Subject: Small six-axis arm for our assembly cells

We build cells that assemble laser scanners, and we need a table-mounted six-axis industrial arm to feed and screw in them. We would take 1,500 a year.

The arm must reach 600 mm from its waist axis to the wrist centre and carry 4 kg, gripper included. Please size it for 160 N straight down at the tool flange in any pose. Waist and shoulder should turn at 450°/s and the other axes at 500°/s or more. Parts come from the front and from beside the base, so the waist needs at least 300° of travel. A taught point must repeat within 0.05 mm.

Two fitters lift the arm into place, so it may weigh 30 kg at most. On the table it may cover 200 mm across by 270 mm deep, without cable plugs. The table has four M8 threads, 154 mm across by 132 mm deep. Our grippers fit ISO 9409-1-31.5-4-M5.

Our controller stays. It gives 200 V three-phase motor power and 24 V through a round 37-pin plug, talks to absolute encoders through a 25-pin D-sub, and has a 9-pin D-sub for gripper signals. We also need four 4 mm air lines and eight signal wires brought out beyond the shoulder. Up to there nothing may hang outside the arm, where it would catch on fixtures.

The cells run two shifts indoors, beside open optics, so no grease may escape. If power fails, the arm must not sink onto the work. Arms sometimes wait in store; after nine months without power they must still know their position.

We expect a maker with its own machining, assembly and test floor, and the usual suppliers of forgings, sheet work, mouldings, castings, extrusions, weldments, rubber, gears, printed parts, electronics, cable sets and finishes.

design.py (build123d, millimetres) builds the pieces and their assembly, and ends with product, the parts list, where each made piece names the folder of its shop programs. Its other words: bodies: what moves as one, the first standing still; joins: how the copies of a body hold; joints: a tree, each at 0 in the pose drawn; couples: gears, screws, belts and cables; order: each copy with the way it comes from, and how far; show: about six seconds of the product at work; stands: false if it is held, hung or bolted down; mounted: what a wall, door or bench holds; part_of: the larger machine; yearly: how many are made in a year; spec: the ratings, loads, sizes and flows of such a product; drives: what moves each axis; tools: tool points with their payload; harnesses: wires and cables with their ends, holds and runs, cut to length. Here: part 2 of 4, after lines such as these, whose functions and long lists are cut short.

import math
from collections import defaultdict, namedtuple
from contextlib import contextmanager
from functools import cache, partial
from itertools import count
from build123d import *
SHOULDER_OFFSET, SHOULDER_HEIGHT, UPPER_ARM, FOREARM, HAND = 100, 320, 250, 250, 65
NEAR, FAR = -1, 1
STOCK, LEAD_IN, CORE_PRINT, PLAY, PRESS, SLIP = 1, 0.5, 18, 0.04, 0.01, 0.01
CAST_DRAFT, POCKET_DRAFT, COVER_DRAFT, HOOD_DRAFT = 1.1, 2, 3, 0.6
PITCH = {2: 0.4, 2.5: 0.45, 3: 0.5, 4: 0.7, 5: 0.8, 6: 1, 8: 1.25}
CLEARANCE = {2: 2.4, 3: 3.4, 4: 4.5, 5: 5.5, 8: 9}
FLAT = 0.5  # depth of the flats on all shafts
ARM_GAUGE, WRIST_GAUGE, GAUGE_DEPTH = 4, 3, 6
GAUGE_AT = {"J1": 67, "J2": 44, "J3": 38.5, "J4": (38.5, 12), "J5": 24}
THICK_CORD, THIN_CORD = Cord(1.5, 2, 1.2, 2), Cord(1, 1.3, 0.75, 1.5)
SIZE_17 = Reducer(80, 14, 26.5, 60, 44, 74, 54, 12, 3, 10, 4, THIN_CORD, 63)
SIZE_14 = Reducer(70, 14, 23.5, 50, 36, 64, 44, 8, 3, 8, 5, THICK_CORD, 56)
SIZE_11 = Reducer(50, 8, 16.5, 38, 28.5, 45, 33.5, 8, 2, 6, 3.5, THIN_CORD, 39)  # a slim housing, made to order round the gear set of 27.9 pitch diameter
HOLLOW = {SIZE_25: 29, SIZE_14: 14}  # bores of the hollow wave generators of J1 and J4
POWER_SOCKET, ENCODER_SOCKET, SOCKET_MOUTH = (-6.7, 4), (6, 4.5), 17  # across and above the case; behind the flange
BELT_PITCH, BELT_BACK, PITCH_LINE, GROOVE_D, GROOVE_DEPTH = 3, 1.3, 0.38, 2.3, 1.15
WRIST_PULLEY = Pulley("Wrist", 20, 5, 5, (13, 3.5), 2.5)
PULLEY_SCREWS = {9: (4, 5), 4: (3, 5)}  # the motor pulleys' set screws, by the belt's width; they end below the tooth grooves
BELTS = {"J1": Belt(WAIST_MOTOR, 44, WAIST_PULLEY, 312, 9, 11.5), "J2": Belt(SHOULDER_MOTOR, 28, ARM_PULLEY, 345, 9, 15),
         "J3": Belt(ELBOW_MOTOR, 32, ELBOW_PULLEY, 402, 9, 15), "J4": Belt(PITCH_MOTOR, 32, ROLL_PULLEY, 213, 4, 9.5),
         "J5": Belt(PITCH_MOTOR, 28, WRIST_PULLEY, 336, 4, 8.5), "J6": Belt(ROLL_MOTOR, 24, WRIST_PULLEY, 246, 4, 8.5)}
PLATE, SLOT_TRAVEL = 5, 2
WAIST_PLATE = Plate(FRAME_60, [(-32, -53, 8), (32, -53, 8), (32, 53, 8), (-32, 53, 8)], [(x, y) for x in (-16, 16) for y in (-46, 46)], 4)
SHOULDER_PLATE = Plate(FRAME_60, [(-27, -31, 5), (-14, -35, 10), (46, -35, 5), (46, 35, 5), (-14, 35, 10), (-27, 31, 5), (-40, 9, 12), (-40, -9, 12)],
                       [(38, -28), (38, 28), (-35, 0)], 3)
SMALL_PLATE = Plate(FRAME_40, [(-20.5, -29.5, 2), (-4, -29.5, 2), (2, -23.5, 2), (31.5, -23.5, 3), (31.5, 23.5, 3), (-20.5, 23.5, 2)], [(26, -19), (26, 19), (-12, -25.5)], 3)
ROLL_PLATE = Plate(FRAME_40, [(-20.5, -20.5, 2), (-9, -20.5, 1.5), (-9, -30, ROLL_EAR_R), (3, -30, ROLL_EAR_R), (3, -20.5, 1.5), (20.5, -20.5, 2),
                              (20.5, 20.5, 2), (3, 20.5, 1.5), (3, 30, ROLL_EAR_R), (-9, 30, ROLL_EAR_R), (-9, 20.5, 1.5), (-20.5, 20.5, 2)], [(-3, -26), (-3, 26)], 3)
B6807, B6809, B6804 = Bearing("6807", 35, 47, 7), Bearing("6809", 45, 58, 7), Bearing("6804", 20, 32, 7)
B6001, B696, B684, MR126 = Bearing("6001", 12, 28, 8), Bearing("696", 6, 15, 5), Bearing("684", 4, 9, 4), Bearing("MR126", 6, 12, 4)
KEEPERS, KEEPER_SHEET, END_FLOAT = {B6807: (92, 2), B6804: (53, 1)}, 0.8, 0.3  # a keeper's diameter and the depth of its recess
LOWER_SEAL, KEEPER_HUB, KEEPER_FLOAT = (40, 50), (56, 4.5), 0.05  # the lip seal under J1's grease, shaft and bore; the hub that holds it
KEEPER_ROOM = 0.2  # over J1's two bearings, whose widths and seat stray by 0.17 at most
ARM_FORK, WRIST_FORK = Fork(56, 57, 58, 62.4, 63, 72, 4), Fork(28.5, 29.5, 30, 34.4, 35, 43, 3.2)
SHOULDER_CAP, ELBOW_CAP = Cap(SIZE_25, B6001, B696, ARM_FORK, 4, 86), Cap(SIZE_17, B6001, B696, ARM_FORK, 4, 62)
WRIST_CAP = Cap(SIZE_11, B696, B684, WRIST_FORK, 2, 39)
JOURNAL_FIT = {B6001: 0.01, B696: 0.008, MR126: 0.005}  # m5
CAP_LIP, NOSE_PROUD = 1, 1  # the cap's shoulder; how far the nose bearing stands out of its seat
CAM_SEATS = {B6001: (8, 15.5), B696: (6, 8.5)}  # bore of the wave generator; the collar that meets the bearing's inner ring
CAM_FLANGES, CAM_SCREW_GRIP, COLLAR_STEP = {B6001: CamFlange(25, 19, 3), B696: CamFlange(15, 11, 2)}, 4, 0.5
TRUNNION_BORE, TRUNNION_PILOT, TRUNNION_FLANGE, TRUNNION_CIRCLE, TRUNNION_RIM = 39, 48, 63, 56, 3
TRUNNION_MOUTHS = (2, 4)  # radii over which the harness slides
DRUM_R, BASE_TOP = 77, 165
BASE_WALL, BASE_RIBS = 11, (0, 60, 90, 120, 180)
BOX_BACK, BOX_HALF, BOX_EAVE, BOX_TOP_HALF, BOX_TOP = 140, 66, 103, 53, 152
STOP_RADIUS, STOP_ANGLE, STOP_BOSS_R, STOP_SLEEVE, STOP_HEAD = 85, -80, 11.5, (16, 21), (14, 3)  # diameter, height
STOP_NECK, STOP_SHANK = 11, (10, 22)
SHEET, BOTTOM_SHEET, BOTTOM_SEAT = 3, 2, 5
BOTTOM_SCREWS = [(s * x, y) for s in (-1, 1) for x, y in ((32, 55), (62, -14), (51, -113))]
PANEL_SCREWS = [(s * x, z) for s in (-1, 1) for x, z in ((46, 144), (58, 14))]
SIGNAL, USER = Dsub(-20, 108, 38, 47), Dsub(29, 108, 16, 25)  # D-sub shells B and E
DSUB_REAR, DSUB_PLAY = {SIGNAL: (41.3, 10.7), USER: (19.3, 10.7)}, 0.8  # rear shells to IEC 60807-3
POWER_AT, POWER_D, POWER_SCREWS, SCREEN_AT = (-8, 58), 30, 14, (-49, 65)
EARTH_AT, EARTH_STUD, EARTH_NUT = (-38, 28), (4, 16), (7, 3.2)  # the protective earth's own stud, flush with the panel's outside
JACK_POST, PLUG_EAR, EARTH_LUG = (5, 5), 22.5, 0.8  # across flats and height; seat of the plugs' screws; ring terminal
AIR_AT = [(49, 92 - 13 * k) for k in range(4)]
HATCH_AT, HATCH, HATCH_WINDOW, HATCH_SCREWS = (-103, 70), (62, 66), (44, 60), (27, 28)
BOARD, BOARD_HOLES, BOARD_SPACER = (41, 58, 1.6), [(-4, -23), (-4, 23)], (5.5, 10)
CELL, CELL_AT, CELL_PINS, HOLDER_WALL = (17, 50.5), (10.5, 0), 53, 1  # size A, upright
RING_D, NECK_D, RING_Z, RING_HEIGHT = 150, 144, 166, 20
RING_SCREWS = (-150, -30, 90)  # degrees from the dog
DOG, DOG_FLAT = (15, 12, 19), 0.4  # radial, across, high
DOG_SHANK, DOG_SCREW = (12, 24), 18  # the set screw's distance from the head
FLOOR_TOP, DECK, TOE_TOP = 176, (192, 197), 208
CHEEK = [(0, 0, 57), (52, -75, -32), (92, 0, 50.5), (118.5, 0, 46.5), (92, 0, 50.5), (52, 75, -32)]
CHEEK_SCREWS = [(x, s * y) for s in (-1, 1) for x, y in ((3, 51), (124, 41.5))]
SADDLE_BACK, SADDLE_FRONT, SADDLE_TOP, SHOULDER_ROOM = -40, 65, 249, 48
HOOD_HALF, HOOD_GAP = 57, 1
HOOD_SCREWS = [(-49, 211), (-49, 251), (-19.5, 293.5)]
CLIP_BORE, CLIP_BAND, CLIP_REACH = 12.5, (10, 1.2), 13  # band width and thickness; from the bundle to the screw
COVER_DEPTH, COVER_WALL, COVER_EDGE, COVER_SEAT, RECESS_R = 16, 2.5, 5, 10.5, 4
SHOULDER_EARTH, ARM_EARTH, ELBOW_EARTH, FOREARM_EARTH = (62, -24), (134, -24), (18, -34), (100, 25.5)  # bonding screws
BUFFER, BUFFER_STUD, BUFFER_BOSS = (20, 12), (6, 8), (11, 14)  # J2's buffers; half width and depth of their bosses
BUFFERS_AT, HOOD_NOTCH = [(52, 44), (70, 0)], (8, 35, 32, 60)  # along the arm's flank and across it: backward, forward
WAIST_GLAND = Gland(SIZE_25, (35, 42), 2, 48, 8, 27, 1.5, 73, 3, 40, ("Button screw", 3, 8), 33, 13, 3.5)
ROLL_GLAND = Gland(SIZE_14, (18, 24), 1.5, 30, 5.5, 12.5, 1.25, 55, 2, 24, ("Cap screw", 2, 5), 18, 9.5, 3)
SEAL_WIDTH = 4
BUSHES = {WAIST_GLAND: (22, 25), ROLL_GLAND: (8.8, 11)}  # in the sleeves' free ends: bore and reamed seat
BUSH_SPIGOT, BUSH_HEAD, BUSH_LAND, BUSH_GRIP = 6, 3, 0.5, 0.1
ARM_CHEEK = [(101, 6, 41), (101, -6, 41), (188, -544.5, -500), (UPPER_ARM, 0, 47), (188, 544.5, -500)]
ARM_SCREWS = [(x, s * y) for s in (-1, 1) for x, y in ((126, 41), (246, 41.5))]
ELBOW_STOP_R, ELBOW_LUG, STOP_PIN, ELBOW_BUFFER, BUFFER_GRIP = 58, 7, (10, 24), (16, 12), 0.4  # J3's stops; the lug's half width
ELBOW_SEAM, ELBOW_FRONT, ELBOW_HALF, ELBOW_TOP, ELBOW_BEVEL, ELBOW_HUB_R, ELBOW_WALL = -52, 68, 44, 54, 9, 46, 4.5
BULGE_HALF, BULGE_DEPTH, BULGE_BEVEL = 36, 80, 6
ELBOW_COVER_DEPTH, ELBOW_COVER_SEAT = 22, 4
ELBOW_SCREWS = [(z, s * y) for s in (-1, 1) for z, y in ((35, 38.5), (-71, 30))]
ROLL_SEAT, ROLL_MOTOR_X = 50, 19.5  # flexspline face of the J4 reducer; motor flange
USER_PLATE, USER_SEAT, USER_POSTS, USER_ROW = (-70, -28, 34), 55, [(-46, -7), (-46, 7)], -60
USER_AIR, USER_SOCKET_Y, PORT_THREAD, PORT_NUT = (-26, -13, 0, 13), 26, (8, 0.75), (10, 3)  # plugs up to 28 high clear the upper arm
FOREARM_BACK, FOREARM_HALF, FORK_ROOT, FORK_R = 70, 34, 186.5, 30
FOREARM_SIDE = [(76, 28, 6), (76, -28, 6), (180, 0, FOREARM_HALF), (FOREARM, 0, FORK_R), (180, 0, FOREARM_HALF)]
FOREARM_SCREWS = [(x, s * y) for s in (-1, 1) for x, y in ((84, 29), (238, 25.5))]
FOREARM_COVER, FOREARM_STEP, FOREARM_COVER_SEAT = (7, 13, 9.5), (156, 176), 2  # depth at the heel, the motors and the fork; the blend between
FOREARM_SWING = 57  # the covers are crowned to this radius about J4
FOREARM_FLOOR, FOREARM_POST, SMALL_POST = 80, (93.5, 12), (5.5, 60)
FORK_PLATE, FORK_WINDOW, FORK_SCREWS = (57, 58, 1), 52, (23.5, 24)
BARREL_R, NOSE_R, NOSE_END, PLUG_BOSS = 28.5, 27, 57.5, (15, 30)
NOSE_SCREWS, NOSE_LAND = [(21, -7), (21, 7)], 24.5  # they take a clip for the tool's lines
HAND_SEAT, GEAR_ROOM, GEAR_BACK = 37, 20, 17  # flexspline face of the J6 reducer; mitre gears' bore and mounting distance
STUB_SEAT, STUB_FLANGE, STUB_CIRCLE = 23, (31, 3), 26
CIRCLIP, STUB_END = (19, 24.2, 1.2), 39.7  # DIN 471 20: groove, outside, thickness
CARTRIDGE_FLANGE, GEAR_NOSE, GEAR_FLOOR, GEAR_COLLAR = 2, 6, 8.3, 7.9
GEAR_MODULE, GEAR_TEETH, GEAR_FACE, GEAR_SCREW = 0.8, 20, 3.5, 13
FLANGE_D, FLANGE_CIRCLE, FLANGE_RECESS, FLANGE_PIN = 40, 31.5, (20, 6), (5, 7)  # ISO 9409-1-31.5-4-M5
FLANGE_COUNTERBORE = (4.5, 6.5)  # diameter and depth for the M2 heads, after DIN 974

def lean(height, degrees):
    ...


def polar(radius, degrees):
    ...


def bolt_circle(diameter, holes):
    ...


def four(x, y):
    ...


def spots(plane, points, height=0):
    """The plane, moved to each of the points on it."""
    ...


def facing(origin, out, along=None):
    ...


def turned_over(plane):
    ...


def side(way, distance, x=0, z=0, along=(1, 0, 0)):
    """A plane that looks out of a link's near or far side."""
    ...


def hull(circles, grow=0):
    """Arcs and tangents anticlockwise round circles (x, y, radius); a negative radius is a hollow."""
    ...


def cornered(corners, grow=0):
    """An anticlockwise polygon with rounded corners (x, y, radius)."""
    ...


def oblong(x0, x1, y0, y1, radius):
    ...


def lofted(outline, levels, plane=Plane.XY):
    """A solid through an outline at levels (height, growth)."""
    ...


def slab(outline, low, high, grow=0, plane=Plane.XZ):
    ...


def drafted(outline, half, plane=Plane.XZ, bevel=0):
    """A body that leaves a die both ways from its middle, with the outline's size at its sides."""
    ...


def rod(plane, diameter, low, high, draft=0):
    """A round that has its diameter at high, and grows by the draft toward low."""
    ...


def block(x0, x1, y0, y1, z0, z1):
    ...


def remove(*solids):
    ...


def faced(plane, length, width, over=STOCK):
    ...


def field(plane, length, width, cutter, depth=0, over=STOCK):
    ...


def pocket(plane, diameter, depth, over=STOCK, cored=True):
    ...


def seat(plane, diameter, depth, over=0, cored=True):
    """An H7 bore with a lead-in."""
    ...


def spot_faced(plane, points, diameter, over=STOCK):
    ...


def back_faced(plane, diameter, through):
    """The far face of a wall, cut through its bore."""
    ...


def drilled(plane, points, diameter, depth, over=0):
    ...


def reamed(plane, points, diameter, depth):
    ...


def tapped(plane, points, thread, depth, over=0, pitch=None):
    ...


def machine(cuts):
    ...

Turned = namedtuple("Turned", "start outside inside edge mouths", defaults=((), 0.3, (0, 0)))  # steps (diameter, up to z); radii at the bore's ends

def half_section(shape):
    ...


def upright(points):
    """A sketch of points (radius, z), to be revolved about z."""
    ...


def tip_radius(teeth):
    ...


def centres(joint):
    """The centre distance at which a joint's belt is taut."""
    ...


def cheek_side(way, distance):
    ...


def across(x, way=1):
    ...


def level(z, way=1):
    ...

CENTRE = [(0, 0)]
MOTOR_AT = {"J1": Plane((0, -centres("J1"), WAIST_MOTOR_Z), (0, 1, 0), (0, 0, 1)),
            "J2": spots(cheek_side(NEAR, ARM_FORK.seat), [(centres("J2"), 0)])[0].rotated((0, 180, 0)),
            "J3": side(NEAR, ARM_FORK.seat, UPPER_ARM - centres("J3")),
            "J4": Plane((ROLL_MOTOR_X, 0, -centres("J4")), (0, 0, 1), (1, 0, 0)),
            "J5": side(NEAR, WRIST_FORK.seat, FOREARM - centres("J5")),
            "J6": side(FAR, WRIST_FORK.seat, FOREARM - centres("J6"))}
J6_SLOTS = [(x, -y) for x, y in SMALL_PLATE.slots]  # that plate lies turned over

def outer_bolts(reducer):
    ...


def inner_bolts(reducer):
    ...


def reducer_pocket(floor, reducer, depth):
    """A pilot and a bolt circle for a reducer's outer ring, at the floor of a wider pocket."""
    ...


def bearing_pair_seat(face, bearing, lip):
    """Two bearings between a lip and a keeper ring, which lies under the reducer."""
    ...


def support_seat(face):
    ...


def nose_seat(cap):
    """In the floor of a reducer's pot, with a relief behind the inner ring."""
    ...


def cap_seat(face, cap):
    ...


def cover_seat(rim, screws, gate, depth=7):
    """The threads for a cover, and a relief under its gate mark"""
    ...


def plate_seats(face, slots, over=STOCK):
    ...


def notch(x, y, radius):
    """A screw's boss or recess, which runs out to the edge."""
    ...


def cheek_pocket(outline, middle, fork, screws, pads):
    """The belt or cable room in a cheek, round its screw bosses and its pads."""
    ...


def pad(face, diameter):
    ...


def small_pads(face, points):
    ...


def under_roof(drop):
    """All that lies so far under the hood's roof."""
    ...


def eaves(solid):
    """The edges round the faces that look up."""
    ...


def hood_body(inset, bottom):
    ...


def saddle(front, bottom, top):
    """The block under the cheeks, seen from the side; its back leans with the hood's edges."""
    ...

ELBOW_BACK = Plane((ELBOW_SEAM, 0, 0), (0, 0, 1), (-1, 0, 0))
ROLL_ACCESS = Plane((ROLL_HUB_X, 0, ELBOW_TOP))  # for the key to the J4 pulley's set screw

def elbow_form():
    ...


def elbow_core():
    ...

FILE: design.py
def elbow_section(grow=0):
    """The elbow seen from behind, x upward."""
    half = [(-BULGE_DEPTH, BULGE_HALF - BULGE_BEVEL), (BULGE_BEVEL - BULGE_DEPTH, BULGE_HALF), (1 - ELBOW_TOP, BULGE_HALF),
            (ELBOW_BEVEL - ELBOW_TOP, ELBOW_HALF), (ELBOW_TOP - ELBOW_BEVEL, ELBOW_HALF), (ELBOW_TOP, ELBOW_HALF - ELBOW_BEVEL)]
    return cornered([(x, -y, 6) for x, y in half] + [(x, y, 6) for x, y in half[::-1]], grow)


def elbow_cuts():
    ledge, top = turned_over(MOTOR_AT["J4"].offset(PLATE)), level(USER_SEAT)
    cuts = faced(spots(ELBOW_BACK, [(-12, 0)])[0], 144, 94, 2.2) + cover_seat(ELBOW_BACK, ELBOW_SCREWS, -BULGE_DEPTH, 7.5)
    cuts += field(spots(ledge, [(-3, 0)])[0], 17, 62, 16) + tapped(ledge, ROLL_PLATE.slots, 3, 7)
    cuts += faced(across(ELBOW_FRONT), 94, 104, 4) + reducer_pocket(across(ROLL_SEAT), SIZE_14, ELBOW_FRONT - ROLL_SEAT) + bearing_pair_seat(across(ROLL_SEAT), B6804, 2)
    cuts += reducer_pocket(side(NEAR, ARM_FORK.face - SIZE_17.length), SIZE_17, SIZE_17.length - 1) + support_seat(side(FAR, ARM_FORK.hub))
    cuts += faced(spots(top, [(-40, 0)])[0], 32, 72, 2) + drilled(top, USER_POSTS, CLEARANCE[4], 7)
    cuts += reamed(side(FAR, ARM_FORK.hub, 0, GAUGE_AT["J3"]), CENTRE, ARM_GAUGE, GAUGE_DEPTH) + reamed(across(ELBOW_FRONT), [GAUGE_AT["J4"]], WRIST_GAUGE, GAUGE_DEPTH)
    return cuts + nose_seat(ELBOW_CAP) + tapped(ELBOW_BACK, [ELBOW_EARTH], 3, 7.5) + tapped(ROLL_ACCESS, CENTRE, 6, 7, 1)


def make_elbow():
    with BuildPart() as elbow:
        add(elbow_form())
        remove(elbow_core())
        machine(elbow_cuts())
    return elbow.part


@cache
def forearm_form():
    fork, cheek = WRIST_FORK, partial(hull, FOREARM_SIDE)
    with BuildPart() as form:
        add(drafted(cheek, fork.rim + STOCK))
        remove(cheek_pocket(cheek, side(NEAR, 0), fork, FOREARM_SCREWS, [pad(side(NEAR, fork.seat, FOREARM), WRIST_CAP.flange_d + 2), *small_pads(MOTOR_AT["J5"], SMALL_PLATE.slots)]))
        remove(cheek_pocket(cheek, side(FAR, 0), fork, FOREARM_SCREWS, small_pads(MOTOR_AT["J6"], J6_SLOTS) + small_pads(side(FAR, fork.seat), [FOREARM_EARTH])))
        add(drafted(oblong(FOREARM_BACK - STOCK, FOREARM_BACK + 2.5, -27, 27, 1), fork.rim - 2))
        add(rod(side(FAR, fork.cheek, FOREARM), B6804.outer + 8, 1, B6804.width + STOCK, 5))
    return form.part


@cache
def forearm_core():
    fork = WRIST_FORK
    with BuildPart() as core:
        add(slab(oblong(FOREARM_FLOOR + STOCK, FORK_ROOT - 4.5, -30, 30, 3), -fork.cheek, fork.cheek))
        add(slab(oblong(-21.5, 21.5, -21, 29.8, 3), -8, CORE_PRINT, plane=MOTOR_AT["J5"]))
        add(slab(oblong(-71, 21.5, -29.8, 21, 3), -8, CORE_PRINT, plane=MOTOR_AT["J6"]))
        add(slab(oblong(FOREARM_FLOOR + 1.5, 100, -20, 23, 3), -fork.seat - CORE_PRINT, -20))
        add(slab(oblong(34, 61, 6, 28, 3), -8, CORE_PRINT, plane=MOTOR_AT["J5"]))  # through this the J6 motor's wires are dressed
        add(rod(across(FOREARM_BACK), 32, -CORE_PRINT, 15))
        add(rod(across(FORK_ROOT), FORK_WINDOW, -8, 2))
        add(block(FORK_ROOT, FOREARM + 48, -fork.cheek, fork.cheek, -50, 50) - rod(side(NEAR, fork.face, FOREARM), SIZE_11.inner + 4, -STOCK, 3))
        add(rod(side(NEAR, 0, FOREARM), SIZE_11.bore - 2 * STOCK, 20, fork.seat + CORE_PRINT))
        add(rod(side(FAR, 0, FOREARM), B6804.outer - 2 * STOCK, 20, fork.seat + CORE_PRINT))
    return core.part


def forearm_cuts():
    fork, back, face = WRIST_FORK, across(FOREARM_BACK, -1), across(ROLL_SEAT + SIZE_14.length + ROLL_GLAND.flange, -1)
    cuts = faced(back, 92, 72, 3.5) + seat(back, SIZE_14.inner, face.origin.X - FOREARM_BACK, cored=False)
    cuts += pocket(face, 34, 8, 0) + reamed(facing((FOREARM_BACK, *GAUGE_AT["J4"]), (-1, 0, 0)), CENTRE, WRIST_GAUGE, GAUGE_DEPTH)
    cuts += reamed(side(FAR, fork.floor, FOREARM), [(-GAUGE_AT["J5"], 0)], WRIST_GAUGE, GAUGE_DEPTH) + plate_seats(side(FAR, fork.seat), [FOREARM_EARTH], 9)
    cuts += back_faced(across(FOREARM_FLOOR, -1), 52, 34) + drilled(face, inner_bolts(SIZE_14), CLEARANCE[3], 7)
    for way in (NEAR, FAR):
        cuts += faced(side(way, fork.rim, 175), 214, 72) + cover_seat(side(way, fork.rim), FOREARM_SCREWS, FOREARM_BACK)
    cuts += cap_seat(side(NEAR, fork.seat, FOREARM), WRIST_CAP) + plate_seats(MOTOR_AT["J5"], SMALL_PLATE.slots, 9) + plate_seats(MOTOR_AT["J6"], J6_SLOTS, 9)
    boss = side(FAR, fork.cheek + B6804.width, FOREARM)
    cuts += spot_faced(boss, CENTRE, B6804.outer + 11) + seat(boss, B6804.outer - PRESS, B6804.width + 1)
    cuts += pocket(side(FAR, fork.rim, FOREARM, 1.5 - FORK_R), 6, 2.8, 0, False)  # for the key to the J6 pulley's set screw
    return cuts + drilled(side(NEAR, fork.floor), [FOREARM_POST], CLEARANCE[3], 5.5) + tapped(across(FORK_ROOT), four(*FORK_SCREWS), 3, 6)


def make_forearm():
    with BuildPart() as forearm:
        add(forearm_form())
        remove(forearm_core())
        machine(forearm_cuts())
    return forearm.part


@cache
def wrist_form():
    with BuildPart() as form:
        add(rod(side(FAR, 0), 2 * BARREL_R, -40, 40))
        add(Solid.revolve(upright([(0, 0), (NOSE_R, 0), (NOSE_R, NOSE_END - 8), (NOSE_R - 1, NOSE_END + 4), (0, NOSE_END + 4)]), 360, Axis.Z).moved(across(0).location))
        add(rod(across(0, -1), PLUG_BOSS[0], 20, 40))
        add(drafted(oblong(-PLUG_BOSS[1] - STOCK, NOSE_END + STOCK, -WRIST_FORK.hub - STOCK, WRIST_FORK.hub + STOCK, 1), 30, Plane.XY), mode=Mode.INTERSECT)
    return form.part


@cache
def wrist_core():
    with BuildPart() as core:
        add(rod(side(NEAR, WRIST_FORK.face - SIZE_11.length), SIZE_11.outer - 5, STOCK, SIZE_11.length + CORE_PRINT))
        add(rod(across(HAND_SEAT - CARTRIDGE_FLANGE), SIZE_11.outer - 5, STOCK, NOSE_END - HAND_SEAT + CORE_PRINT))
        add(rod(side(FAR, 0), GEAR_ROOM - 2 * STOCK, STOCK - GEAR_FLOOR, WRIST_FORK.hub + CORE_PRINT))
        add(rod(across(0), GEAR_ROOM - 3 * STOCK, GEAR_NOSE + STOCK, HAND_SEAT))
    return core.part


def wrist_cuts():
    near, far, nose, back = side(NEAR, WRIST_FORK.hub), side(FAR, WRIST_FORK.hub), across(NOSE_END), across(-PLUG_BOSS[1], -1)
    floor, stub = across(HAND_SEAT - CARTRIDGE_FLANGE), side(FAR, STUB_SEAT)
    cuts = faced(near, 60, 60, 1.8) + seat(near, SIZE_11.outer, SIZE_11.length - 1) + tapped(near.offset(1 - SIZE_11.length), outer_bolts(SIZE_11), 2, 5)
    cuts += faced(far, 60, 60, 1.8) + pocket(far, STUB_FLANGE[0] + 0.6, WRIST_FORK.hub - STUB_SEAT, 0, False) + seat(stub, GEAR_ROOM, STUB_SEAT + GEAR_FLOOR)
    cuts += tapped(stub, bolt_circle(STUB_CIRCLE, 4), 2, 6) + nose_seat(WRIST_CAP) + reamed(far, [(-GAUGE_AT["J5"], 0)], WRIST_GAUGE, GAUGE_DEPTH)
    cuts += faced(nose, 58, 58, 1.8) + seat(nose, SIZE_11.outer, NOSE_END - floor.origin.X) + seat(floor, GEAR_ROOM, floor.origin.X - GEAR_NOSE)
    cuts += tapped(floor, outer_bolts(SIZE_11), 2, 7)
    cuts += spot_faced(level(-NOSE_LAND, -1), NOSE_SCREWS, 8, NOSE_R - NOSE_LAND) + tapped(level(-NOSE_LAND, -1), NOSE_SCREWS, 3, 7)
    return cuts + faced(back, 18, 18, 1.8) + tapped(back, CENTRE, 6, 9) + drilled(back, CENTRE, 4, 22)  # grease port


def make_wrist_housing():
    with BuildPart() as wrist:
        add(wrist_form())
        remove(wrist_core())
        machine(wrist_cuts())
    return wrist.part


# ---------------------------------------------------------------- mouldings: the outside and the room that the mould's core leaves

def dished(outline, depth, edge, wall=0):
    with BuildPart() as dish:
        add(lofted(outline, [(z, -wall - lean(z, COVER_DRAFT)) for z in (-1 if wall else 0, depth - wall)]))
        fillet(dish.edges().group_by(Axis.Z)[-1], edge - wall)
    return dish.part


def crowned(outline, crown, edge, wall):
    """A dish whose top follows the corners (x, z, radius) of a crown, from front to back."""
    with BuildPart() as dish:
        add(lofted(outline, [(z, -wall - lean(z, COVER_DRAFT)) for z in (-1 if wall else 0, max(z for _, z, _ in crown) + 1)]))
        add(slab(partial(cornered, [(crown[-1][0], -9, 3), (crown[0][0], -9, 3), *crown]), -60, 60, -wall), mode=Mode.INTERSECT)
        fillet(eaves(dish.part), edge - wall)
    return dish.part


def cover_forms(outside, inside, screws, seat_height, wall):
    """Adds the screws' recesses, bosses and holes."""
    with BuildPart() as form:
        add(outside)
        remove([lofted(notch(x, y, RECESS_R), [(seat_height, -0.3), (seat_height + 30, 0.8)]) for x, y in screws])
    with BuildPart() as room:
        add(inside)
        low = seat_height - wall if seat_height > 2 * wall else -2
        remove([lofted(notch(x, y, RECESS_R + wall - 0.7), [(low, 0), (low + 30, 1)]) for x, y in screws])
        if low > 0:
            remove([lofted(notch(x, y, 3.5), [(-2, 0), (low + 1, 0.3)]) for x, y in screws])
        add([rod(p, CLEARANCE[3], -1, seat_height, 1) for p in spots(Plane.XY, screws)])
    return form.part, room.part


def shoulder_cover_forms():
    outside, inside = (dished(partial(hull, CHEEK), COVER_DEPTH, COVER_EDGE, wall) for wall in (0, COVER_WALL))
    return cover_forms(outside, inside, CHEEK_SCREWS, COVER_SEAT, COVER_WALL)


def arm_cover_forms():
    outside, inside = (dished(partial(hull, ARM_CHEEK), COVER_DEPTH, COVER_EDGE, wall) for wall in (0, COVER_WALL))
    return cover_forms(outside, inside, ARM_SCREWS, COVER_SEAT, COVER_WALL)


def elbow_cover_forms():
    crown = [(70, ELBOW_COVER_DEPTH, 3), (1 - ELBOW_TOP - 4, ELBOW_COVER_DEPTH, 10), (-BULGE_DEPTH - 5, 4, 3)]  # it falls away under the motor bulge
    outside, inside = (crowned(elbow_section, crown, 4, wall) for wall in (0, COVER_WALL))
    form, room = cover_forms(outside, inside, ELBOW_SCREWS, ELBOW_COVER_SEAT, COVER_WALL)
    return form, room + lofted(oblong(46, 60, -32, 32, 1), [(-1, 0), (15, -0.5)])  # the user plate's fittings pass here


def forearm_cover_forms():
    """Deep over the motors, blending down to the slim fork, and falling away to both edges."""
    (heel, deep, slim), (start, end), axis = FOREARM_COVER, FOREARM_STEP, Plane((0, 0, -WRIST_FORK.rim), (0, 0, -1), (1, 0, 0))
    crown = [(300, slim, 3), (end, slim, 25), (start, deep, 25), (FOREARM_BACK + 14, deep, 20), (FOREARM_BACK - 6, heel, 3)]
    outside, inside = (crowned(partial(hull, FOREARM_SIDE), crown, 3.5, wall) & rod(axis, 2 * (FOREARM_SWING - wall), 0, 300) for wall in (0, 2))
    return cover_forms(outside, inside, FOREARM_SCREWS, FOREARM_COVER_SEAT, 2)


def hood_forms():
    with BuildPart() as room:
        add(slab(partial(hull, CHEEK), -ARM_FORK.rim, ARM_FORK.rim, HOOD_GAP, cheek_side(NEAR, 0)))
        add(slab(saddle(80, 180, SADDLE_TOP + 3), -ARM_FORK.rim, ARM_FORK.rim, HOOD_GAP))
        add(under_roof(COVER_WALL + 0.2), mode=Mode.INTERSECT)
        add(hood_body(COVER_WALL, DECK[1] - 1))
    return hood_body(0, DECK[1]) - lofted(oblong(*HOOD_NOTCH, 8), [(270, 0), (310, 1)]), room.part


def hood_holes():
    return [cut for way in (NEAR, FAR) for x, z in HOOD_SCREWS for cut in drilled(side(way, HOOD_HALF, x, z), CENTRE, CLEARANCE[3], 5)]


def moulding(forms, holes=()):
    with BuildPart() as piece:
        add(forms[0])
        remove(forms[1])
        machine(holes)
    return piece.part


def make_shoulder_cover():
    return moulding(shoulder_cover_forms())


def make_arm_cover():
    return moulding(arm_cover_forms())


def make_elbow_cover():
    return moulding(elbow_cover_forms())


def make_forearm_cover():
    return moulding(forearm_cover_forms())


def make_hood():
    return moulding(hood_forms(), hood_holes())


# ---------------------------------------------------------------- turned pieces: steps along z, then flats and holes

def shaft_flat(diameter, start, end):
    return field(facing((diameter / 2 - FLAT, 0, (start + end) / 2), (1, 0, 0)), diameter + 10, end - start, 4, over=FLAT)


def twin_seats(bearing, start, end):
    """A seat from each end; the shoulder between them takes the thrust both ways."""
    return [(bearing.outer - PRESS, start + bearing.width), (bearing.outer - 2, end - bearing.width), (bearing.outer - PRESS, end)]


def cap_end(cap):
    return cap.fork.seat - cap.fork.face + cap.flange


def cap_bearing_at(cap):
    return cap_end(cap) - CAP_LIP - cap.bearing.width


def belt_middle(joint, cap):
    """From the reducer's face."""
    return cap.fork.seat - cap.fork.face + BELTS[joint].middle


def sealed_pilot(bore, cord, shoulder, end):
    """A pilot with an O-ring groove, which enters its bore as far as the shoulder."""
    pilot, middle = bore - PLAY, shoulder - cord.at
    return [(pilot, middle - cord.width / 2), (bore - 2 * cord.depth, middle + cord.width / 2), (pilot, end)]


def cap_shape(cap):
    """An input cap: it pilots the reducer in the cheek, seals in the circular spline's bore and holds the input shaft's main bearing"""
    end, outer, reducer = cap_end(cap), cap.bearing.outer, cap.reducer
    outside = [*sealed_pilot(reducer.bore, reducer.cord, 0, end - cap.flange), (cap.flange_d, end)]
    inside = [(outer + 1, cap_bearing_at(cap)), (outer - PRESS, end - CAP_LIP), (outer - 3, end)]
    return Turned(-2 * reducer.cord.at, outside, inside), drilled(level(end), inner_bolts(reducer), CLEARANCE[reducer.thread], cap.flange + 0.5)


def gland_shape(gland):
    """The output cover of a hollow reducer, clamped under the next link"""
    reducer, (_, thread, length) = gland.reducer, gland.screw
    outside = [*sealed_pilot(reducer.bore, reducer.cord, 0, 0), (reducer.inner - PLAY, gland.flange), (gland.hub, gland.top)]
    holes = drilled(level(gland.flange), inner_bolts(reducer), CLEARANCE[reducer.thread], gland.flange + 0.5)
    holes += tapped(level(gland.top), bolt_circle(gland.circle, 4), thread, length - gland.rim + 1.5 * PITCH[thread])
    return Turned(-SEAL_WIDTH, outside, [(gland.seal[1], 0), (gland.tube, gland.top)]), holes


def sleeve_shape(gland):
    """A tube with a seat for its bush, a flange and a rounded mouth"""
    face, tube = gland.top + gland.rim, gland.tube - PLAY / 2
    outside = [(tube, gland.top), (gland.hub - 1, face), (gland.collar, gland.crown)]
    inside = [(BUSHES[gland][1], BUSH_SPIGOT + 1 - gland.reach), (gland.tube - 2 * gland.wall, gland.crown)]
    holes = drilled(level(face), bolt_circle(gland.circle, 4), CLEARANCE[gland.screw[1]], gland.rim + 0.5)
    return Turned(-gland.reach, outside, inside, 0.2, (0, gland.mouth)), holes


def bush_shape(gland):
    """The rounded mouth of a cable sleeve"""
    (bore, spigot), head = BUSHES[gland], gland.tube - 0.1
    outside = [(spigot + BUSH_GRIP, 0), (head, BUSH_HEAD)]
    return Turned(-BUSH_SPIGOT, outside, [(bore, BUSH_HEAD)], 0.3, (0, (head - bore) / 2 - BUSH_LAND)), []

def waist_keeper_shape():
    """The floor of J1's grease room: it is centred on the upper bearing, holds the lower lip seal, and is pressed down by the flexspline's O-ring"""
    (diameter, sunk), top = KEEPERS[B6807], KEEPER_HUB[1]
    inside = [(B6807.outer + PLAY, KEEPER_ROOM - 1), (B6807.outer - 3, top - SEAL_WIDTH), (LOWER_SEAL[1], top)]
    return Turned(-sunk, [(diameter, -KEEPER_FLOAT), KEEPER_HUB], inside), []


def cam_bolts(cap):
    return bolt_circle(CAM_FLANGES[cap.bearing].circle, 4)


def input_shaft_shape(joint, cap):
    """Nose, the wave generator's pilot and its tapped flange, collar, journal and the pulley's seat"""
    (cam, collar), flange, reducer, pulley = CAM_SEATS[cap.bearing], CAM_FLANGES[cap.bearing], cap.reducer, BELTS[joint].driven
    nose, back = NOSE_PROUD - reducer.length + END_FLOAT, cap_bearing_at(cap) - COLLAR_STEP
    journal = belt_middle(joint, cap) - pulley.width / 2 - pulley.hub[1] * (pulley is not WRIST_PULLEY)
    end = journal + pulley.width + pulley.hub[1]
    steps = [(cap.nose.bore - SLIP, nose), (cam - PLAY / 2, -reducer.sunk), (flange.d, back),
             (collar, cap_bearing_at(cap)), (cap.bearing.bore + JOURNAL_FIT[cap.bearing], journal), (pulley.bore - PLAY / 2, end)]
    holes = tapped(level(-reducer.sunk, -1), cam_bolts(cap), flange.thread, back + reducer.sunk + 1)
    return Turned(nose - cap.nose.width, steps, edge=0.2), shaft_flat(pulley.bore, journal + 0.3, end + 1) + holes


CROSS_SEAT = WRIST_FORK.seat + BELTS["J6"].middle - WRIST_PULLEY.width / 2
HAND_CAM = HAND_SEAT + SIZE_11.length - SIZE_11.sunk  # front of the J6 wave generator
GEAR_FLAT = shaft_flat(MR126.bore, GEAR_NOSE - 1, GEAR_SCREW + 2.5)
GEAR_JOURNAL = [(MR126.bore - SLIP, GEAR_BACK), (MR126.bore + JOURNAL_FIT[MR126], HAND_SEAT)]
CARTRIDGE_BORE = twin_seats(MR126, GEAR_BACK, HAND_SEAT)


def cross_shaft_shape():
    """Its collar bears on the outer bearing and the gear's hub on the inner one, so that it is located both ways"""
    end = CROSS_SEAT + WRIST_PULLEY.width + WRIST_PULLEY.hub[1]
    steps = [*GEAR_JOURNAL, (GEAR_COLLAR, CROSS_SEAT), (WRIST_PULLEY.bore - PLAY / 2, end)]
    return Turned(GEAR_NOSE, steps), GEAR_FLAT + shaft_flat(WRIST_PULLEY.bore, CROSS_SEAT + 3, end + 1)


def pinion_shaft_shape():
    cam, end = CAM_SEATS[WRIST_CAP.bearing][0], HAND_CAM - 0.2
    steps = [*GEAR_JOURNAL, (GEAR_COLLAR, HAND_CAM - SIZE_11.cam), (cam - PLAY / 2, end)]
    return Turned(GEAR_NOSE, steps), GEAR_FLAT + shaft_flat(cam, HAND_CAM - SIZE_11.cam + 1, end + 1) + tapped(level(end), CENTRE, 3, 7)


def trunnion_shape():
    """The hollow pin on the far side of J2 and J3: it floats in its bearing, leads the harness in and has two jacking threads"""
    shoulder, face = ARM_FORK.hub - ARM_FORK.seat, level(TRUNNION_RIM)
    outside = [(B6809.bore - SLIP, shoulder + END_FLOAT), (TRUNNION_PILOT - PLAY, 0), (TRUNNION_FLANGE, TRUNNION_RIM)]
    holes = drilled(face, bolt_circle(TRUNNION_CIRCLE, 4), CLEARANCE[3], TRUNNION_RIM + 0.5)
    holes += tapped(face, [polar(TRUNNION_CIRCLE / 2, angle) for angle in (90, 270)], 3, TRUNNION_RIM + 1)
    return Turned(shoulder - B6809.width, outside, [(TRUNNION_BORE, TRUNNION_RIM)], 0.6, TRUNNION_MOUTHS), holes


def wrist_stub_shape():
    top = STUB_SEAT + STUB_FLANGE[1]
    outside = [*sealed_pilot(GEAR_ROOM, THIN_CORD, STUB_SEAT, STUB_SEAT), (STUB_FLANGE[0], top), (B6804.bore + 1.6, WRIST_FORK.cheek),
               (B6804.bore + PRESS / 2, HAND_SEAT), (CIRCLIP[0], HAND_SEAT + CIRCLIP[2] + 0.1), (B6804.bore + PRESS / 2, STUB_END)]
    inside = [*CARTRIDGE_BORE[:2], (MR126.outer - PRESS, STUB_END)]
    return Turned(GEAR_BACK, outside, inside, 0.15), drilled(level(top), bolt_circle(STUB_CIRCLE, 4), CLEARANCE[2], STUB_FLANGE[1] + 0.5)


def pinion_cartridge_shape():
    outside = [(GEAR_ROOM - PLAY, HAND_SEAT - CARTRIDGE_FLANGE), (SIZE_11.outer - 0.4, HAND_SEAT)]
    return Turned(GEAR_BACK, outside, CARTRIDGE_BORE), drilled(level(HAND_SEAT), outer_bolts(SIZE_11), CLEARANCE[2], CARTRIDGE_FLANGE + 0.5)


def tool_flange_shape():
    """ISO 9409-1-31.5-4-M5"""
    back, face = HAND_SEAT + SIZE_11.length, level(HAND)
    outside = [*sealed_pilot(SIZE_11.bore, SIZE_11.cord, back, back), (FLANGE_D - PLAY / 2, HAND)]
    shape = Turned(back - 2 * SIZE_11.cord.at, outside, [(14, back + 1.5), (0, HAND - FLANGE_RECESS[1]), (FLANGE_RECESS[0], HAND)])
    holes = tapped(face, bolt_circle(FLANGE_CIRCLE, 4), 5, 8) + reamed(face, [(FLANGE_CIRCLE / 2, 0)], *FLANGE_PIN)
    sunk = [cut for p in spots(face, inner_bolts(SIZE_11)) for cut in pocket(p, *FLANGE_COUNTERBORE, 0, False)]
    return shape, holes + sunk + drilled(face, inner_bolts(SIZE_11), CLEARANCE[2], HAND - back + 0.5)


def ring_face(angle, radius):
    return Plane((*polar(radius, angle), RING_HEIGHT / 2), (0, 0, 1), (*polar(1, angle), 0))


def waist_ring_shape():
    flat = ring_face(0, RING_D / 2 - DOG_FLAT)
    cuts = field(flat, RING_HEIGHT + 18, 18, 16, over=DOG_FLAT) + drilled(flat, CENTRE, DOG_SHANK[0] + 0.2, 4)
    cuts += [cut for angle in RING_SCREWS for cut in tapped(ring_face(angle, RING_D / 2), CENTRE, 5, 5)]
    return Turned(0, [(RING_D, RING_HEIGHT)], [(NECK_D, RING_HEIGHT)], 0.5), cuts


def stop_post_shape():
    """Its urethane sleeve takes a slow overrun; in a crash at speed the post bends, and is renewed."""
    return Turned(-STOP_SHANK[1], [(STOP_SHANK[0] + 4 * PRESS, 0), (STOP_NECK, STOP_SLEEVE[1]), (STOP_HEAD[0], STOP_SLEEVE[1] + STOP_HEAD[1])], edge=0.2), []


def stop_dog_shape():
    """A head with two striking faces, on a shank that reaches through the ring deep into the shoulder"""
    (radial, width, high), (shank, length) = DOG, DOG_SHANK
    cuts = [cut for s in (-1, 1) for cut in field(facing((0, s * width / 2, radial / 2), (0, s, 0)), high + 10, radial + 2, 10, over=(high - width) / 2)]
    return Turned(-length, [(shank - PLAY / 2, 0), (high, radial)], edge=0.5), cuts + shaft_flat(shank, -DOG_SCREW - 2.5, 2.5 - DOG_SCREW)


def turning(shape, cuts):
    with BuildPart() as piece:
        revolve(half_section(shape), Axis.Z)
        machine(cuts)
    return piece.part


def make_shoulder_cap():
    return turning(*cap_shape(SHOULDER_CAP))


def make_elbow_cap():
    return turning(*cap_shape(ELBOW_CAP))


def make_wrist_cap():
    return turning(*cap_shape(WRIST_CAP))


def make_waist_gland():
    return turning(*gland_shape(WAIST_GLAND))


def make_roll_gland():
    return turning(*gland_shape(ROLL_GLAND))


def make_waist_keeper():
    return turning(*waist_keeper_shape())


def make_waist_sleeve():
    return turning(*sleeve_shape(WAIST_GLAND))


def make_roll_sleeve():
    return turning(*sleeve_shape(ROLL_GLAND))


def make_waist_bush():
    return turning(*bush_shape(WAIST_GLAND))


def make_roll_bush():
    return turning(*bush_shape(ROLL_GLAND))


def make_shoulder_input_shaft():
    return turning(*input_shaft_shape("J2", SHOULDER_CAP))


def make_arm_input_shaft():
    return turning(*input_shaft_shape("J3", ELBOW_CAP))


def make_wrist_input_shaft():
    return turning(*input_shaft_shape("J5", WRIST_CAP))


def make_cross_shaft():
    return turning(*cross_shaft_shape())


def make_pinion_shaft():
    return turning(*pinion_shaft_shape())


def make_trunnion():
    return turning(*trunnion_shape())


def make_wrist_stub():
    return turning(*wrist_stub_shape())


def make_pinion_cartridge():
    return turning(*pinion_cartridge_shape())


def make_tool_flange():
    return turning(*tool_flange_shape())


def make_waist_ring():
    return turning(*waist_ring_shape())


def make_stop_post():
    return turning(*stop_post_shape())


def make_stop_dog():
    return turning(*stop_dog_shape())


# ---------------------------------------------------------------- lengths of tube

def tube_piece(bore, outside, length):
    with BuildPart() as tube:
        with BuildSketch():
            Circle(outside / 2)
            Circle(bore / 2, mode=Mode.SUBTRACT)
        extrude(amount=length)
    return tube.part


def make_stop_sleeve():
    return tube_piece(STOP_NECK, *STOP_SLEEVE)


def make_elbow_buffer():
    return tube_piece(STOP_PIN[0] - BUFFER_GRIP, *ELBOW_BUFFER)


# ---------------------------------------------------------------- sheet pieces: the blank, its thickness, its tapped holes

def motor_plate_blank(plate):
    frame = plate.frame
    with BuildSketch() as blank:
        add(Face(cornered(plate.corners)))
        Circle(frame.pilot / 2 + 0.15, mode=Mode.SUBTRACT)
        with Locations(*plate.slots):
            SlotCenterToCenter(SLOT_TRAVEL, plate.thread + 0.6, mode=Mode.SUBTRACT)
    return blank.sketch, PLATE, tapped(level(PLATE), bolt_circle(frame.circle, 4), frame.thread, PLATE + 2)


def roll_keeper_blank():
    with BuildSketch() as blank:
        Circle(KEEPERS[B6804][0] / 2)
        Circle(B6804.outer / 2 - 1.5, mode=Mode.SUBTRACT)
    return blank.sketch, KEEPER_SHEET, []


def bottom_plate_blank():
    with BuildSketch() as blank:
        Circle(DRUM_R - BASE_WALL + 2)
        with Locations((0, 1 - BOX_BACK)):
            Rectangle(2 * (BOX_HALF - BASE_WALL + 1), BOX_BACK, align=(Align.CENTER, Align.MIN))
        fillet(blank.vertices().filter_by(lambda v: v.Y < -1), 4)
        with Locations(*BOTTOM_SCREWS):
            Circle(CLEARANCE[4] / 2, mode=Mode.SUBTRACT)
    return blank.sketch, BOTTOM_SHEET, []


def connector_panel_blank():
    half = [(BOX_HALF, 2, 3), (BOX_HALF, BOX_EAVE, 10), (BOX_TOP_HALF, BOX_TOP - 0.5, 3)]
    with BuildSketch() as blank:
        add(Face(cornered(half + [(-x, z, r) for x, z, r in half[::-1]])))
        with Locations(*PANEL_SCREWS):
            Circle(CLEARANCE[4] / 2, mode=Mode.SUBTRACT)
        for socket in (SIGNAL, USER):
            with Locations((socket.x, socket.z)):
                RectangleRounded(*(size + DSUB_PLAY for size in DSUB_REAR[socket]), 1.5, mode=Mode.SUBTRACT)
        with Locations(POWER_AT):
            Circle(POWER_D / 2 - 0.5, mode=Mode.SUBTRACT)
    face = level(SHEET)
    holes = tapped(face, dsub_screws(SIGNAL) + dsub_screws(USER) + power_screws(), 3, SHEET + 2) + tapped(face, [SCREEN_AT], 4, SHEET + 2)
    holes += reamed(face, [EARTH_AT], EARTH_STUD[0], SHEET + 1)
    return blank.sketch, SHEET, holes + tapped(face, AIR_AT, PORT_THREAD[0], SHEET + 2, pitch=PORT_THREAD[1])


def dsub_screws(socket):
    return [(socket.x + s * socket.screws / 2, socket.z) for s in (-1, 1)]


def power_screws():
    return [(POWER_AT[0] + x, POWER_AT[1] + z) for x, z in four(POWER_SCREWS, POWER_SCREWS)]


def battery_cover_blank():
    with BuildSketch() as blank:
        RectangleRounded(*HATCH, 4)
        with Locations(*four(*HATCH_SCREWS), *[(x, -y) for x, y in BOARD_HOLES]):
            Circle(CLEARANCE[3] / 2, mode=Mode.SUBTRACT)
    return blank.sketch, SHEET, []


def user_plate_blank():
    back, front, half = USER_PLATE
    with BuildSketch() as blank:
        with Locations(((back + front) / 2, 0)):
            RectangleRounded(front - back, 2 * half, 3)
        with Locations(*USER_POSTS):
            Circle(CLEARANCE[4] / 2, mode=Mode.SUBTRACT)
    return blank.sketch, SHEET, tapped(level(SHEET), [(USER_ROW, y) for y in (*USER_AIR, USER_SOCKET_Y)], PORT_THREAD[0], SHEET + 2, pitch=PORT_THREAD[1])


def fork_plate_blank():
    with BuildSketch() as blank:  # it shuts the window through which the J4 screws are driven
        RectangleRounded(*FORK_PLATE[:2], 4)
        with Locations(*four(*FORK_SCREWS)):
            Circle(CLEARANCE[3] / 2, mode=Mode.SUBTRACT)
    return blank.sketch, FORK_PLATE[2], []


def sheet_piece(blank, thickness, holes):
    with BuildPart() as piece:
        extrude(blank, thickness, dir=(0, 0, 1))
        machine(holes)
    return piece.part


def make_waist_motor_plate():
    return sheet_piece(*motor_plate_blank(WAIST_PLATE))


def make_shoulder_motor_plate():
    return sheet_piece(*motor_plate_blank(SHOULDER_PLATE))


def make_small_motor_plate():
    return sheet_piece(*motor_plate_blank(SMALL_PLATE))


def make_roll_motor_plate():
    return sheet_piece(*motor_plate_blank(ROLL_PLATE))


def make_roll_keeper():
    return sheet_piece(*roll_keeper_blank())


def make_bottom_plate():
    return sheet_piece(*bottom_plate_blank())


def make_connector_panel():
    return sheet_piece(*connector_panel_blank())


def make_battery_cover():
    return sheet_piece(*battery_cover_blank())


def make_user_plate():
    return sheet_piece(*user_plate_blank())


def make_fork_plate():
    return sheet_piece(*fork_plate_blank())


def make_battery_board():
    with BuildPart() as board:
        with BuildSketch():
            RectangleRounded(*BOARD[:2], 2)
            with Locations(*BOARD_HOLES):
                Circle(1.6, mode=Mode.SUBTRACT)
            with Locations(CELL_AT), GridLocations(0, CELL_PINS, 1, 2):
                Circle(0.55, mode=Mode.SUBTRACT)
        extrude(amount=BOARD[2])
    return board.part


# ---------------------------------------------------------------- bought pieces

def raceway(radius, middle, size):
    """The vee of a bearing's rolling elements, going up."""
    return [(radius, middle - size), (radius + size, middle), (radius, middle + size)]


def make_flexspline(reducer):
    """The thin toothed hat, its diaphragm, its flange with an O-ring groove, and the crossed-roller bearing's outer ring."""
    rim, race, cup, lip = (reducer.outer - PLAY) / 2, reducer.inner / 2 + PLAY, reducer.bore / 2 - 0.1, reducer.length - reducer.sunk
    near, far = ((reducer.seal + reducer.cord.d + s * reducer.cord.width) / 2 for s in (-1, 1))
    with BuildPart() as part:
        revolve(upright([(cup - 0.5, 0.5), (race - 0.5, 0.5), (race - 0.5, 0), (near, 0), (near, reducer.cord.depth), (far, reducer.cord.depth), (far, 0),
                         (rim - 0.3, 0), (rim, 0.3), (rim, reducer.ring), (race, reducer.ring), *raceway(race, reducer.ring / 2 + 1, reducer.ring / 6)[::-1],
                         (race, 1), (cup, 1), (cup, lip), (cup - 0.5, lip)]), Axis.Z)
        with Locations(*outer_bolts(reducer)):
            Hole(CLEARANCE[reducer.thread] / 2)
    return part.part


def make_circular_spline(reducer):
    """The rigid toothed ring with the crossed-roller bearing's inner ring."""
    race = (reducer.inner - PLAY) / 2
    with BuildPart() as part:
        revolve(upright([(reducer.bore / 2, 2), (race, 2), *raceway(race, reducer.ring / 2 + 1, reducer.ring / 6), (race, reducer.length - 0.3),
                         (race - 0.3, reducer.length), (reducer.bore / 2 + 0.2, reducer.length), (reducer.bore / 2, reducer.length - LEAD_IN)]), Axis.Z)
        with Locations(*spots(level(reducer.length), inner_bolts(reducer))):
            Hole(reducer.thread / 2, 3 * reducer.thread)
    return part.part


def make_wave_generator(cap, bolted=True):
    """With four holes for its shaft's flange; on J6 it has a flat instead, and one screw in the shaft's end clamps it."""
    reducer, bore = cap.reducer, CAM_SEATS[cap.bearing][0]
    with BuildPart() as cam:
        with BuildSketch():
            Circle(reducer.bore / 2 - 0.7)
            Circle(bore / 2, mode=Mode.SUBTRACT)
        extrude(amount=reducer.cam)
        if bolted:
            with Locations(*cam_bolts(cap)):
                Hole(CLEARANCE[CAM_FLANGES[cap.bearing].thread] / 2)
        else:
            add(block(bore / 2 - FLAT + PLAY, bore / 2 + 1, -bore / 2, bore / 2, 1.2, reducer.cam - 1.2))
    return cam.part


def make_hollow_wave_generator(gland, bearing, pulley):
    """The cam on its hollow shaft, which ends in a ground land for the lip seal; J1 has a second land above its bearings."""
    reducer, land, collar, seat_length = gland.reducer, gland.seal[0] / 2, pulley.neck[0] / 2, pulley.neck[1] + pulley.width + pulley.hub[1]
    bore, top, cam = HOLLOW[reducer] / 2, reducer.length - reducer.sunk, reducer.bore / 2 - 0.7
    end, tip = -1 - 2 * bearing.width - seat_length, reducer.length - 1
    neck = [(collar, 0), (LOWER_SEAL[0] / 2, 2), (LOWER_SEAL[0] / 2, top - reducer.cam)] if gland is WAIST_GLAND else [(collar, top - reducer.cam)]
    with BuildPart() as shaft:
        revolve(upright([(bore, end), (bearing.bore / 2 - 0.4, end), (bearing.bore / 2, end + 0.4), (bearing.bore / 2, -1), (collar, -1), *neck,
                         (cam, top - reducer.cam), (cam, top), (land, top), (land, tip - 1), (land - 0.4, tip), (bore, tip)]), Axis.Z)
        remove(block(bearing.bore / 2 - FLAT, bearing.bore, -9, 9, end, end + pulley.hub[1]))
    return shaft.part


def make_motor(motor):
    """Flange, stator, brake and encoder under one case, with a power and an encoder socket."""
    frame = motor.frame
    half, body = frame.square / 2, motor.length - frame.cap_length
    with BuildPart() as case:
        with BuildSketch():
            Rectangle(frame.square, frame.square)
            Circle(frame.corner / 2, mode=Mode.INTERSECT)
        extrude(amount=-body)
        with BuildSketch(level(-frame.flange)):
            with PolarLocations(frame.circle / 2 + 5, 4, 45):
                SlotCenterToCenter(10, 2 * frame.thread + 0.4)
        extrude(amount=-body, mode=Mode.SUBTRACT)
        add([rod(Plane.XY, frame.pilot, 0, 2.5), rod(Plane.XY, frame.cap, -motor.length, -body)])
        chamfer(case.edges().group_by(Axis.Z)[0], 2)
        with Locations(*[polar(frame.circle / 2, a) for a in frame.angles]):
            Hole(CLEARANCE[frame.thread] / 2)
        for (x, up), (width, height, depth) in ((POWER_SOCKET, (10.1 if motor.brake else 7.1, 7.1, 6.2)), (ENCODER_SOCKET, (11.5, 4.4, 3.2))):
            with Locations((x, half + up, -SOCKET_MOUTH)):
                Box(width + 1.6, 2 * up + 0.8, 9, align=(Align.CENTER, Align.CENTER, Align.MIN))
                Box(width, height, 2 * depth, mode=Mode.SUBTRACT)
        revolve(rotor_section(motor, PLAY, 0.4), Axis.Z, mode=Mode.SUBTRACT)
    return case.part


def rotor_section(motor, play=0, gap=0):
    """The shaft with its magnets, its brake disc and its encoder disc."""
    frame = motor.frame
    shaft, tail = frame.shaft / 2 + play, frame.cap_length - motor.length
    discs = [(frame.cap / 3, tail - 7, tail - 6)] + [(frame.square / 3, tail + 10, tail + 13)] * motor.brake + [(frame.square / 4, tail + (26 if motor.brake else 6), -12)]
    points = [p for r, low, high in discs for p in ((shaft, low - play), (r + gap, low - play), (r + gap, high + play), (shaft, high + play))]
    return upright([(0, tail - 9 - gap), (shaft, tail - 9 - gap), *points, (shaft, motor.shaft_length), (0, motor.shaft_length)])


def make_rotor(motor):
    with BuildPart() as rotor:
        revolve(rotor_section(motor), Axis.Z)
        remove(block(motor.frame.shaft / 2 - FLAT, 9, -9, 9, 3, motor.shaft_length))
    return rotor.part


def toothed(teeth):
    with BuildSketch() as wheel:
        Circle(tip_radius(teeth))
        with Locations(*bolt_circle(2 * (tip_radius(teeth) - GROOVE_DEPTH) + GROOVE_D, teeth)):
            Circle(GROOVE_D / 2, mode=Mode.SUBTRACT)  # the supplier's hobbed 3GT grooves
    return wheel.sketch


def make_motor_pulley(belt):
    tip, width = tip_radius(belt.teeth), belt.width + 1
    with BuildPart() as pulley:
        extrude(toothed(belt.teeth), width / 2, both=True)
        with Locations((0, 0, -width / 2 - 0.4), (0, 0, width / 2 + 0.4)):
            Cylinder(tip + BELT_BACK, 0.8)
        Hole(belt.motor.frame.shaft / 2)
        remove(rod(across(0), PULLEY_SCREWS[belt.width][0], 0, tip + 1))
    return pulley.part


def make_driven_pulley(pulley):
    """The set screw sits in a hub beside the belt's track."""
    half, (hub, length) = pulley.width / 2, pulley.hub
    with BuildPart() as wheel:
        extrude(toothed(pulley.teeth), half, both=True)
        add(rod(Plane.XY, hub, half, half + length))
        if pulley.neck:
            add(rod(Plane.XY, pulley.neck[0], -half - pulley.neck[1], -half))
        Hole(pulley.bore / 2)
        remove(rod(facing((0, 0, half + length / 2), (1, 0, 0)), pulley.thread, 0, hub))
    return wheel.part


def make_belt(joint):
    """Drawn from its back to the roots of its teeth"""
    belt = BELTS[joint]
    wheels = [(0, 0, tip_radius(belt.teeth)), (centres(joint), 0, tip_radius(belt.driven.teeth))]
    with BuildPart() as band:
        extrude(Face(hull(wheels, BELT_BACK), [hull(wheels)]), belt.width / 2, both=True)
    return band.part


def make_mitre_gear():
    """The pitch cone's apex lies at the origin; the teeth are involutes of the back cone."""
    pitch = GEAR_MODULE * GEAR_TEETH / 2
    cone = pitch * math.sqrt(2)
    toe, base = 1 - GEAR_FACE / cone, cone * math.cos(math.radians(20))

    def involute(radius):
        return math.tan(angle := math.acos(min(base / radius, 1))) - angle

    def heel(height):
        return pitch + height * GEAR_MODULE / math.sqrt(2), pitch - height * GEAR_MODULE / math.sqrt(2)

    def flank(height, way):
        half = (math.pi * GEAR_MODULE / 4 - 0.02) / cone + involute(cone) - involute(cone + height * GEAR_MODULE)
        return Vector(heel(height)[0], way * half * (cone + height * GEAR_MODULE), heel(height)[1])

    heights = (-1.5, -0.85, -0.4, 0, 0.5, 1)
    outline = [flank(h, -1) for h in heights] + [flank(h, 1) for h in heights[::-1]]
    tooth = Solid.make_loft([Wire.make_polygon([p * f for p in outline]) for f in (toe + 0.01, 0.99)], ruled=True)
    (r, z), hub = heel(-1.25), GEAR_COLLAR / 2
    with BuildPart() as gear:
        revolve(upright([(0, z * toe + 0.5), (r * toe - 0.5, z * toe + 0.5), (r * toe, z * toe), (r, z), (6.5, z + r - 6.5),
                         (6.5, GEAR_BACK - 1), (hub, GEAR_BACK - 1), (hub, GEAR_BACK), (0, GEAR_BACK)]), Axis.Z)
        for k in range(GEAR_TEETH):
            add(tooth, rotation=(0, 0, (k + 0.5) * 360 / GEAR_TEETH))
        Hole(MR126.bore / 2)
        remove(rod(facing((0, 0, GEAR_SCREW), (1, 0, 0)), 3, 0, 7))
    return gear.part


def make_bearing_ring(bearing, outer):
    race = bearing.bore / 2 + 0.16 * (bearing.outer - bearing.bore) + PLAY * outer
    far = (bearing.outer if outer else bearing.bore) / 2
    with BuildPart() as ring:
        revolve(upright([(far, 0), (race, 0), *raceway(race, bearing.width / 2, -0.4)[::-1], (race, bearing.width), (far, bearing.width)]), Axis.Z)
    return ring.part


def make_o_ring(bore, cord):
    with BuildPart() as ring:
        Torus((bore + cord) / 2, cord / 2)
    return ring.part


def make_lip_seal(shaft, bore):
    lip, rim = shaft / 2, bore / 2
    with BuildPart() as seal:
        revolve(upright([(rim, 0), (rim, -SEAL_WIDTH), (rim - 1.2, -SEAL_WIDTH), (rim - 1.2, -1.2), (lip + 1.5, -1.2), (lip + 1, -3.5), (lip - 0.1, -3), (lip + 0.4, 0)]), Axis.Z)
    return seal.part


HEADS = {"Cap screw": {2: (3.8, 2, 1.5), 3: (5.5, 3, 2.5), 4: (7, 4, 3), 5: (8.5, 5, 4), 8: (13, 8, 6)},
         "Button screw": {3: (5.7, 1.65, 2), 4: (7.6, 2.2, 2.5), 6: (10.5, 3.3, 4)},
         "Set screw": {2.5: (0, 0, 1.3), 3: (0, 0, 1.5), 4: (0, 0, 2), 5: (0, 0, 2.5), 6: (0, 0, 3)}}  # diameter, height, key
STANDARDS = {"Cap screw": "ISO4762", "Button screw": "ISO7380", "Set screw": "ISO4026"}
WASHERS = {3: (3.2, 7, 0.5), 4: (4.3, 9, 0.8), 8: (8.4, 16, 1.6)}  # bore, outside, thickness
WIDE_WASHER, SEALING_RING, LOCK_WASHER = (3.2, 9, 0.8), (6.2, 10, 1), (4.3, 8, 0.5)


def make_screw(kind, thread, length):
    diameter, height, key = HEADS[kind][thread]
    with BuildPart() as screw:
        Cylinder(thread / 2, length, align=(Align.CENTER, Align.CENTER, Align.MAX))
        if height:
            Cylinder(diameter / 2, height, align=(Align.CENTER, Align.CENTER, Align.MIN))
            chamfer(screw.edges().group_by(Axis.Z)[-1], height * (0.1 if kind == "Cap screw" else 0.8))
        with BuildSketch(level(height)):
            RegularPolygon(key / 2, 6, major_radius=False)
        extrude(amount=-key / 2, mode=Mode.SUBTRACT)
    return screw.part


def make_washer(bore, outside, thickness):
    with BuildPart() as washer:
        Cylinder(outside / 2, thickness, align=(Align.CENTER, Align.CENTER, Align.MIN))
        Hole(bore / 2)
    return washer.part


def make_spacer(flats, length, thread):
    with BuildPart() as spacer:
        with BuildSketch():
            RegularPolygon(flats / 2, 6, major_radius=False)
            Circle(thread / 2, mode=Mode.SUBTRACT)
        extrude(amount=length)
    return spacer.part


def make_circlip():
    groove, outside, thickness = CIRCLIP
    with BuildPart() as clip:
        Cylinder(outside / 2, thickness, 340, align=None)
        Hole(groove / 2)
    return clip.part


def make_earth_stud():
    with BuildPart() as stud:
        Cylinder(EARTH_STUD[0] / 2, EARTH_STUD[1], align=(Align.CENTER, Align.CENTER, Align.MIN))
        chamfer(stud.edges().sort_by(Axis.Z)[-1], 0.45)
    return stud.part


def make_dowel(diameter, length):
    return turning(Turned(0, [(diameter, length)], edge=1), [])


def make_stud_buffer():
    with BuildPart() as buffer:
        Cylinder(BUFFER[0] / 2, BUFFER[1], align=(Align.CENTER, Align.CENTER, Align.MIN))
        fillet(buffer.edges().sort_by(Axis.Z)[-1], 1)
        add(rod(Plane.XY, BUFFER_STUD[0], -BUFFER_STUD[1], 0))
    return buffer.part


def make_jack_post():
    flats, height = JACK_POST
    with BuildPart() as post:
        with BuildSketch():
            RegularPolygon(flats / 2, 6, major_radius=False)
        extrude(amount=height)
        add(rod(Plane.XY, 3, -5, 0))
        remove(rod(Plane.XY, 3, 0.5, height))
    return post.part


def make_cable_clip():
    width, band = CLIP_BAND
    with BuildPart() as clip:
        with BuildSketch(Plane.YZ):
            with Locations((-CLIP_REACH, 0)):
                Rectangle(CLIP_REACH + 4.5, 2 * band, align=Align.MIN)
            with Locations((-CLIP_REACH, CLIP_BORE / 2 + band)):
                Circle(CLIP_BORE / 2 + band)
                Circle(CLIP_BORE / 2, mode=Mode.SUBTRACT)
        extrude(amount=width / 2, both=True)
        Hole(CLEARANCE[3] / 2)
    return clip.part


def make_dsub_socket(socket):
    with BuildPart() as part:
        for length, height, low, high in ((socket.screws + 6, 12.5, 0, 1), (socket.shell, 8, 1, 7), (*DSUB_REAR[socket], -6, 0)):
            with BuildSketch(level(low)):
                RectangleRounded(length, height, 2)
            extrude(amount=high - low)
        with GridLocations(socket.screws, 0, 2, 1):
            Hole(1.6)
    return part.part


def make_dsub_plug(socket):
    half, neck = socket.screws / 2 + 3.5, socket.screws / 2 - 3.5
    flank = [(half, JACK_POST[1] + 1), (half, PLUG_EAR), (neck, PLUG_EAR), (neck - 2, 36)]
    with BuildPart() as hood:
        with BuildSketch(Plane.XZ):
            Polygon(*flank, *[(-x, z) for x, z in flank[::-1]], align=None)
        extrude(amount=7.5, both=True)
        chamfer(hood.edges().group_by(Axis.Y)[0] + hood.edges().group_by(Axis.Y)[-1], 1)
        with BuildSketch(level(1)):
            RectangleRounded(socket.shell + 0.1, 8.1, 2)
        extrude(amount=6.2, mode=Mode.SUBTRACT)
        with GridLocations(socket.screws, 0, 2, 1):
            Hole(1.6)
        with Locations(level(36)):
            Hole(4.5, 8)
    return hood.part


def make_power_socket():
    with BuildPart() as socket:
        with BuildSketch():
            RectangleRounded(2 * POWER_SCREWS + 8, 2 * POWER_SCREWS + 8, 4)
            with Locations(*four(POWER_SCREWS, POWER_SCREWS)):
                Circle(CLEARANCE[3] / 2, mode=Mode.SUBTRACT)
        extrude(amount=3)
        add([rod(Plane.XY, POWER_D, 3, 16), rod(Plane.XY, POWER_D - 2, -7, 0)])
    return socket.part


def make_power_plug():
    with BuildPart() as plug:
        revolve(half_section(Turned(6, [(POWER_D + 6, 22), (POWER_D, 42), (22, 52)], [(POWER_D, 16), (0, 46), (14, 52)], 0.8)), Axis.Z)
    return plug.part


def make_panel_port(air):
    """A push-in bulkhead union for 4 mm tube, or the round user socket."""
    with BuildPart() as port:
        with BuildSketch():
            RegularPolygon(5, 6, major_radius=False)
            Circle(3, mode=Mode.SUBTRACT)
        extrude(amount=4)
        revolve(half_section(Turned(-11, [(6.8, -7.5), (PORT_THREAD[0], 10), (9, 12)], [(2.5 if air else 0, 5), (4 if air else 6, 12)])), Axis.Z)
    return port.part


def make_backup_cell():
    with BuildPart() as cell:
        with Locations((0, 0, CELL[0] / 2)):
            Cylinder(CELL[0] / 2, CELL[1] - 1.6, rotation=(90, 0, 0))
            Cylinder(2.5, CELL[1], rotation=(90, 0, 0))
    return cell.part
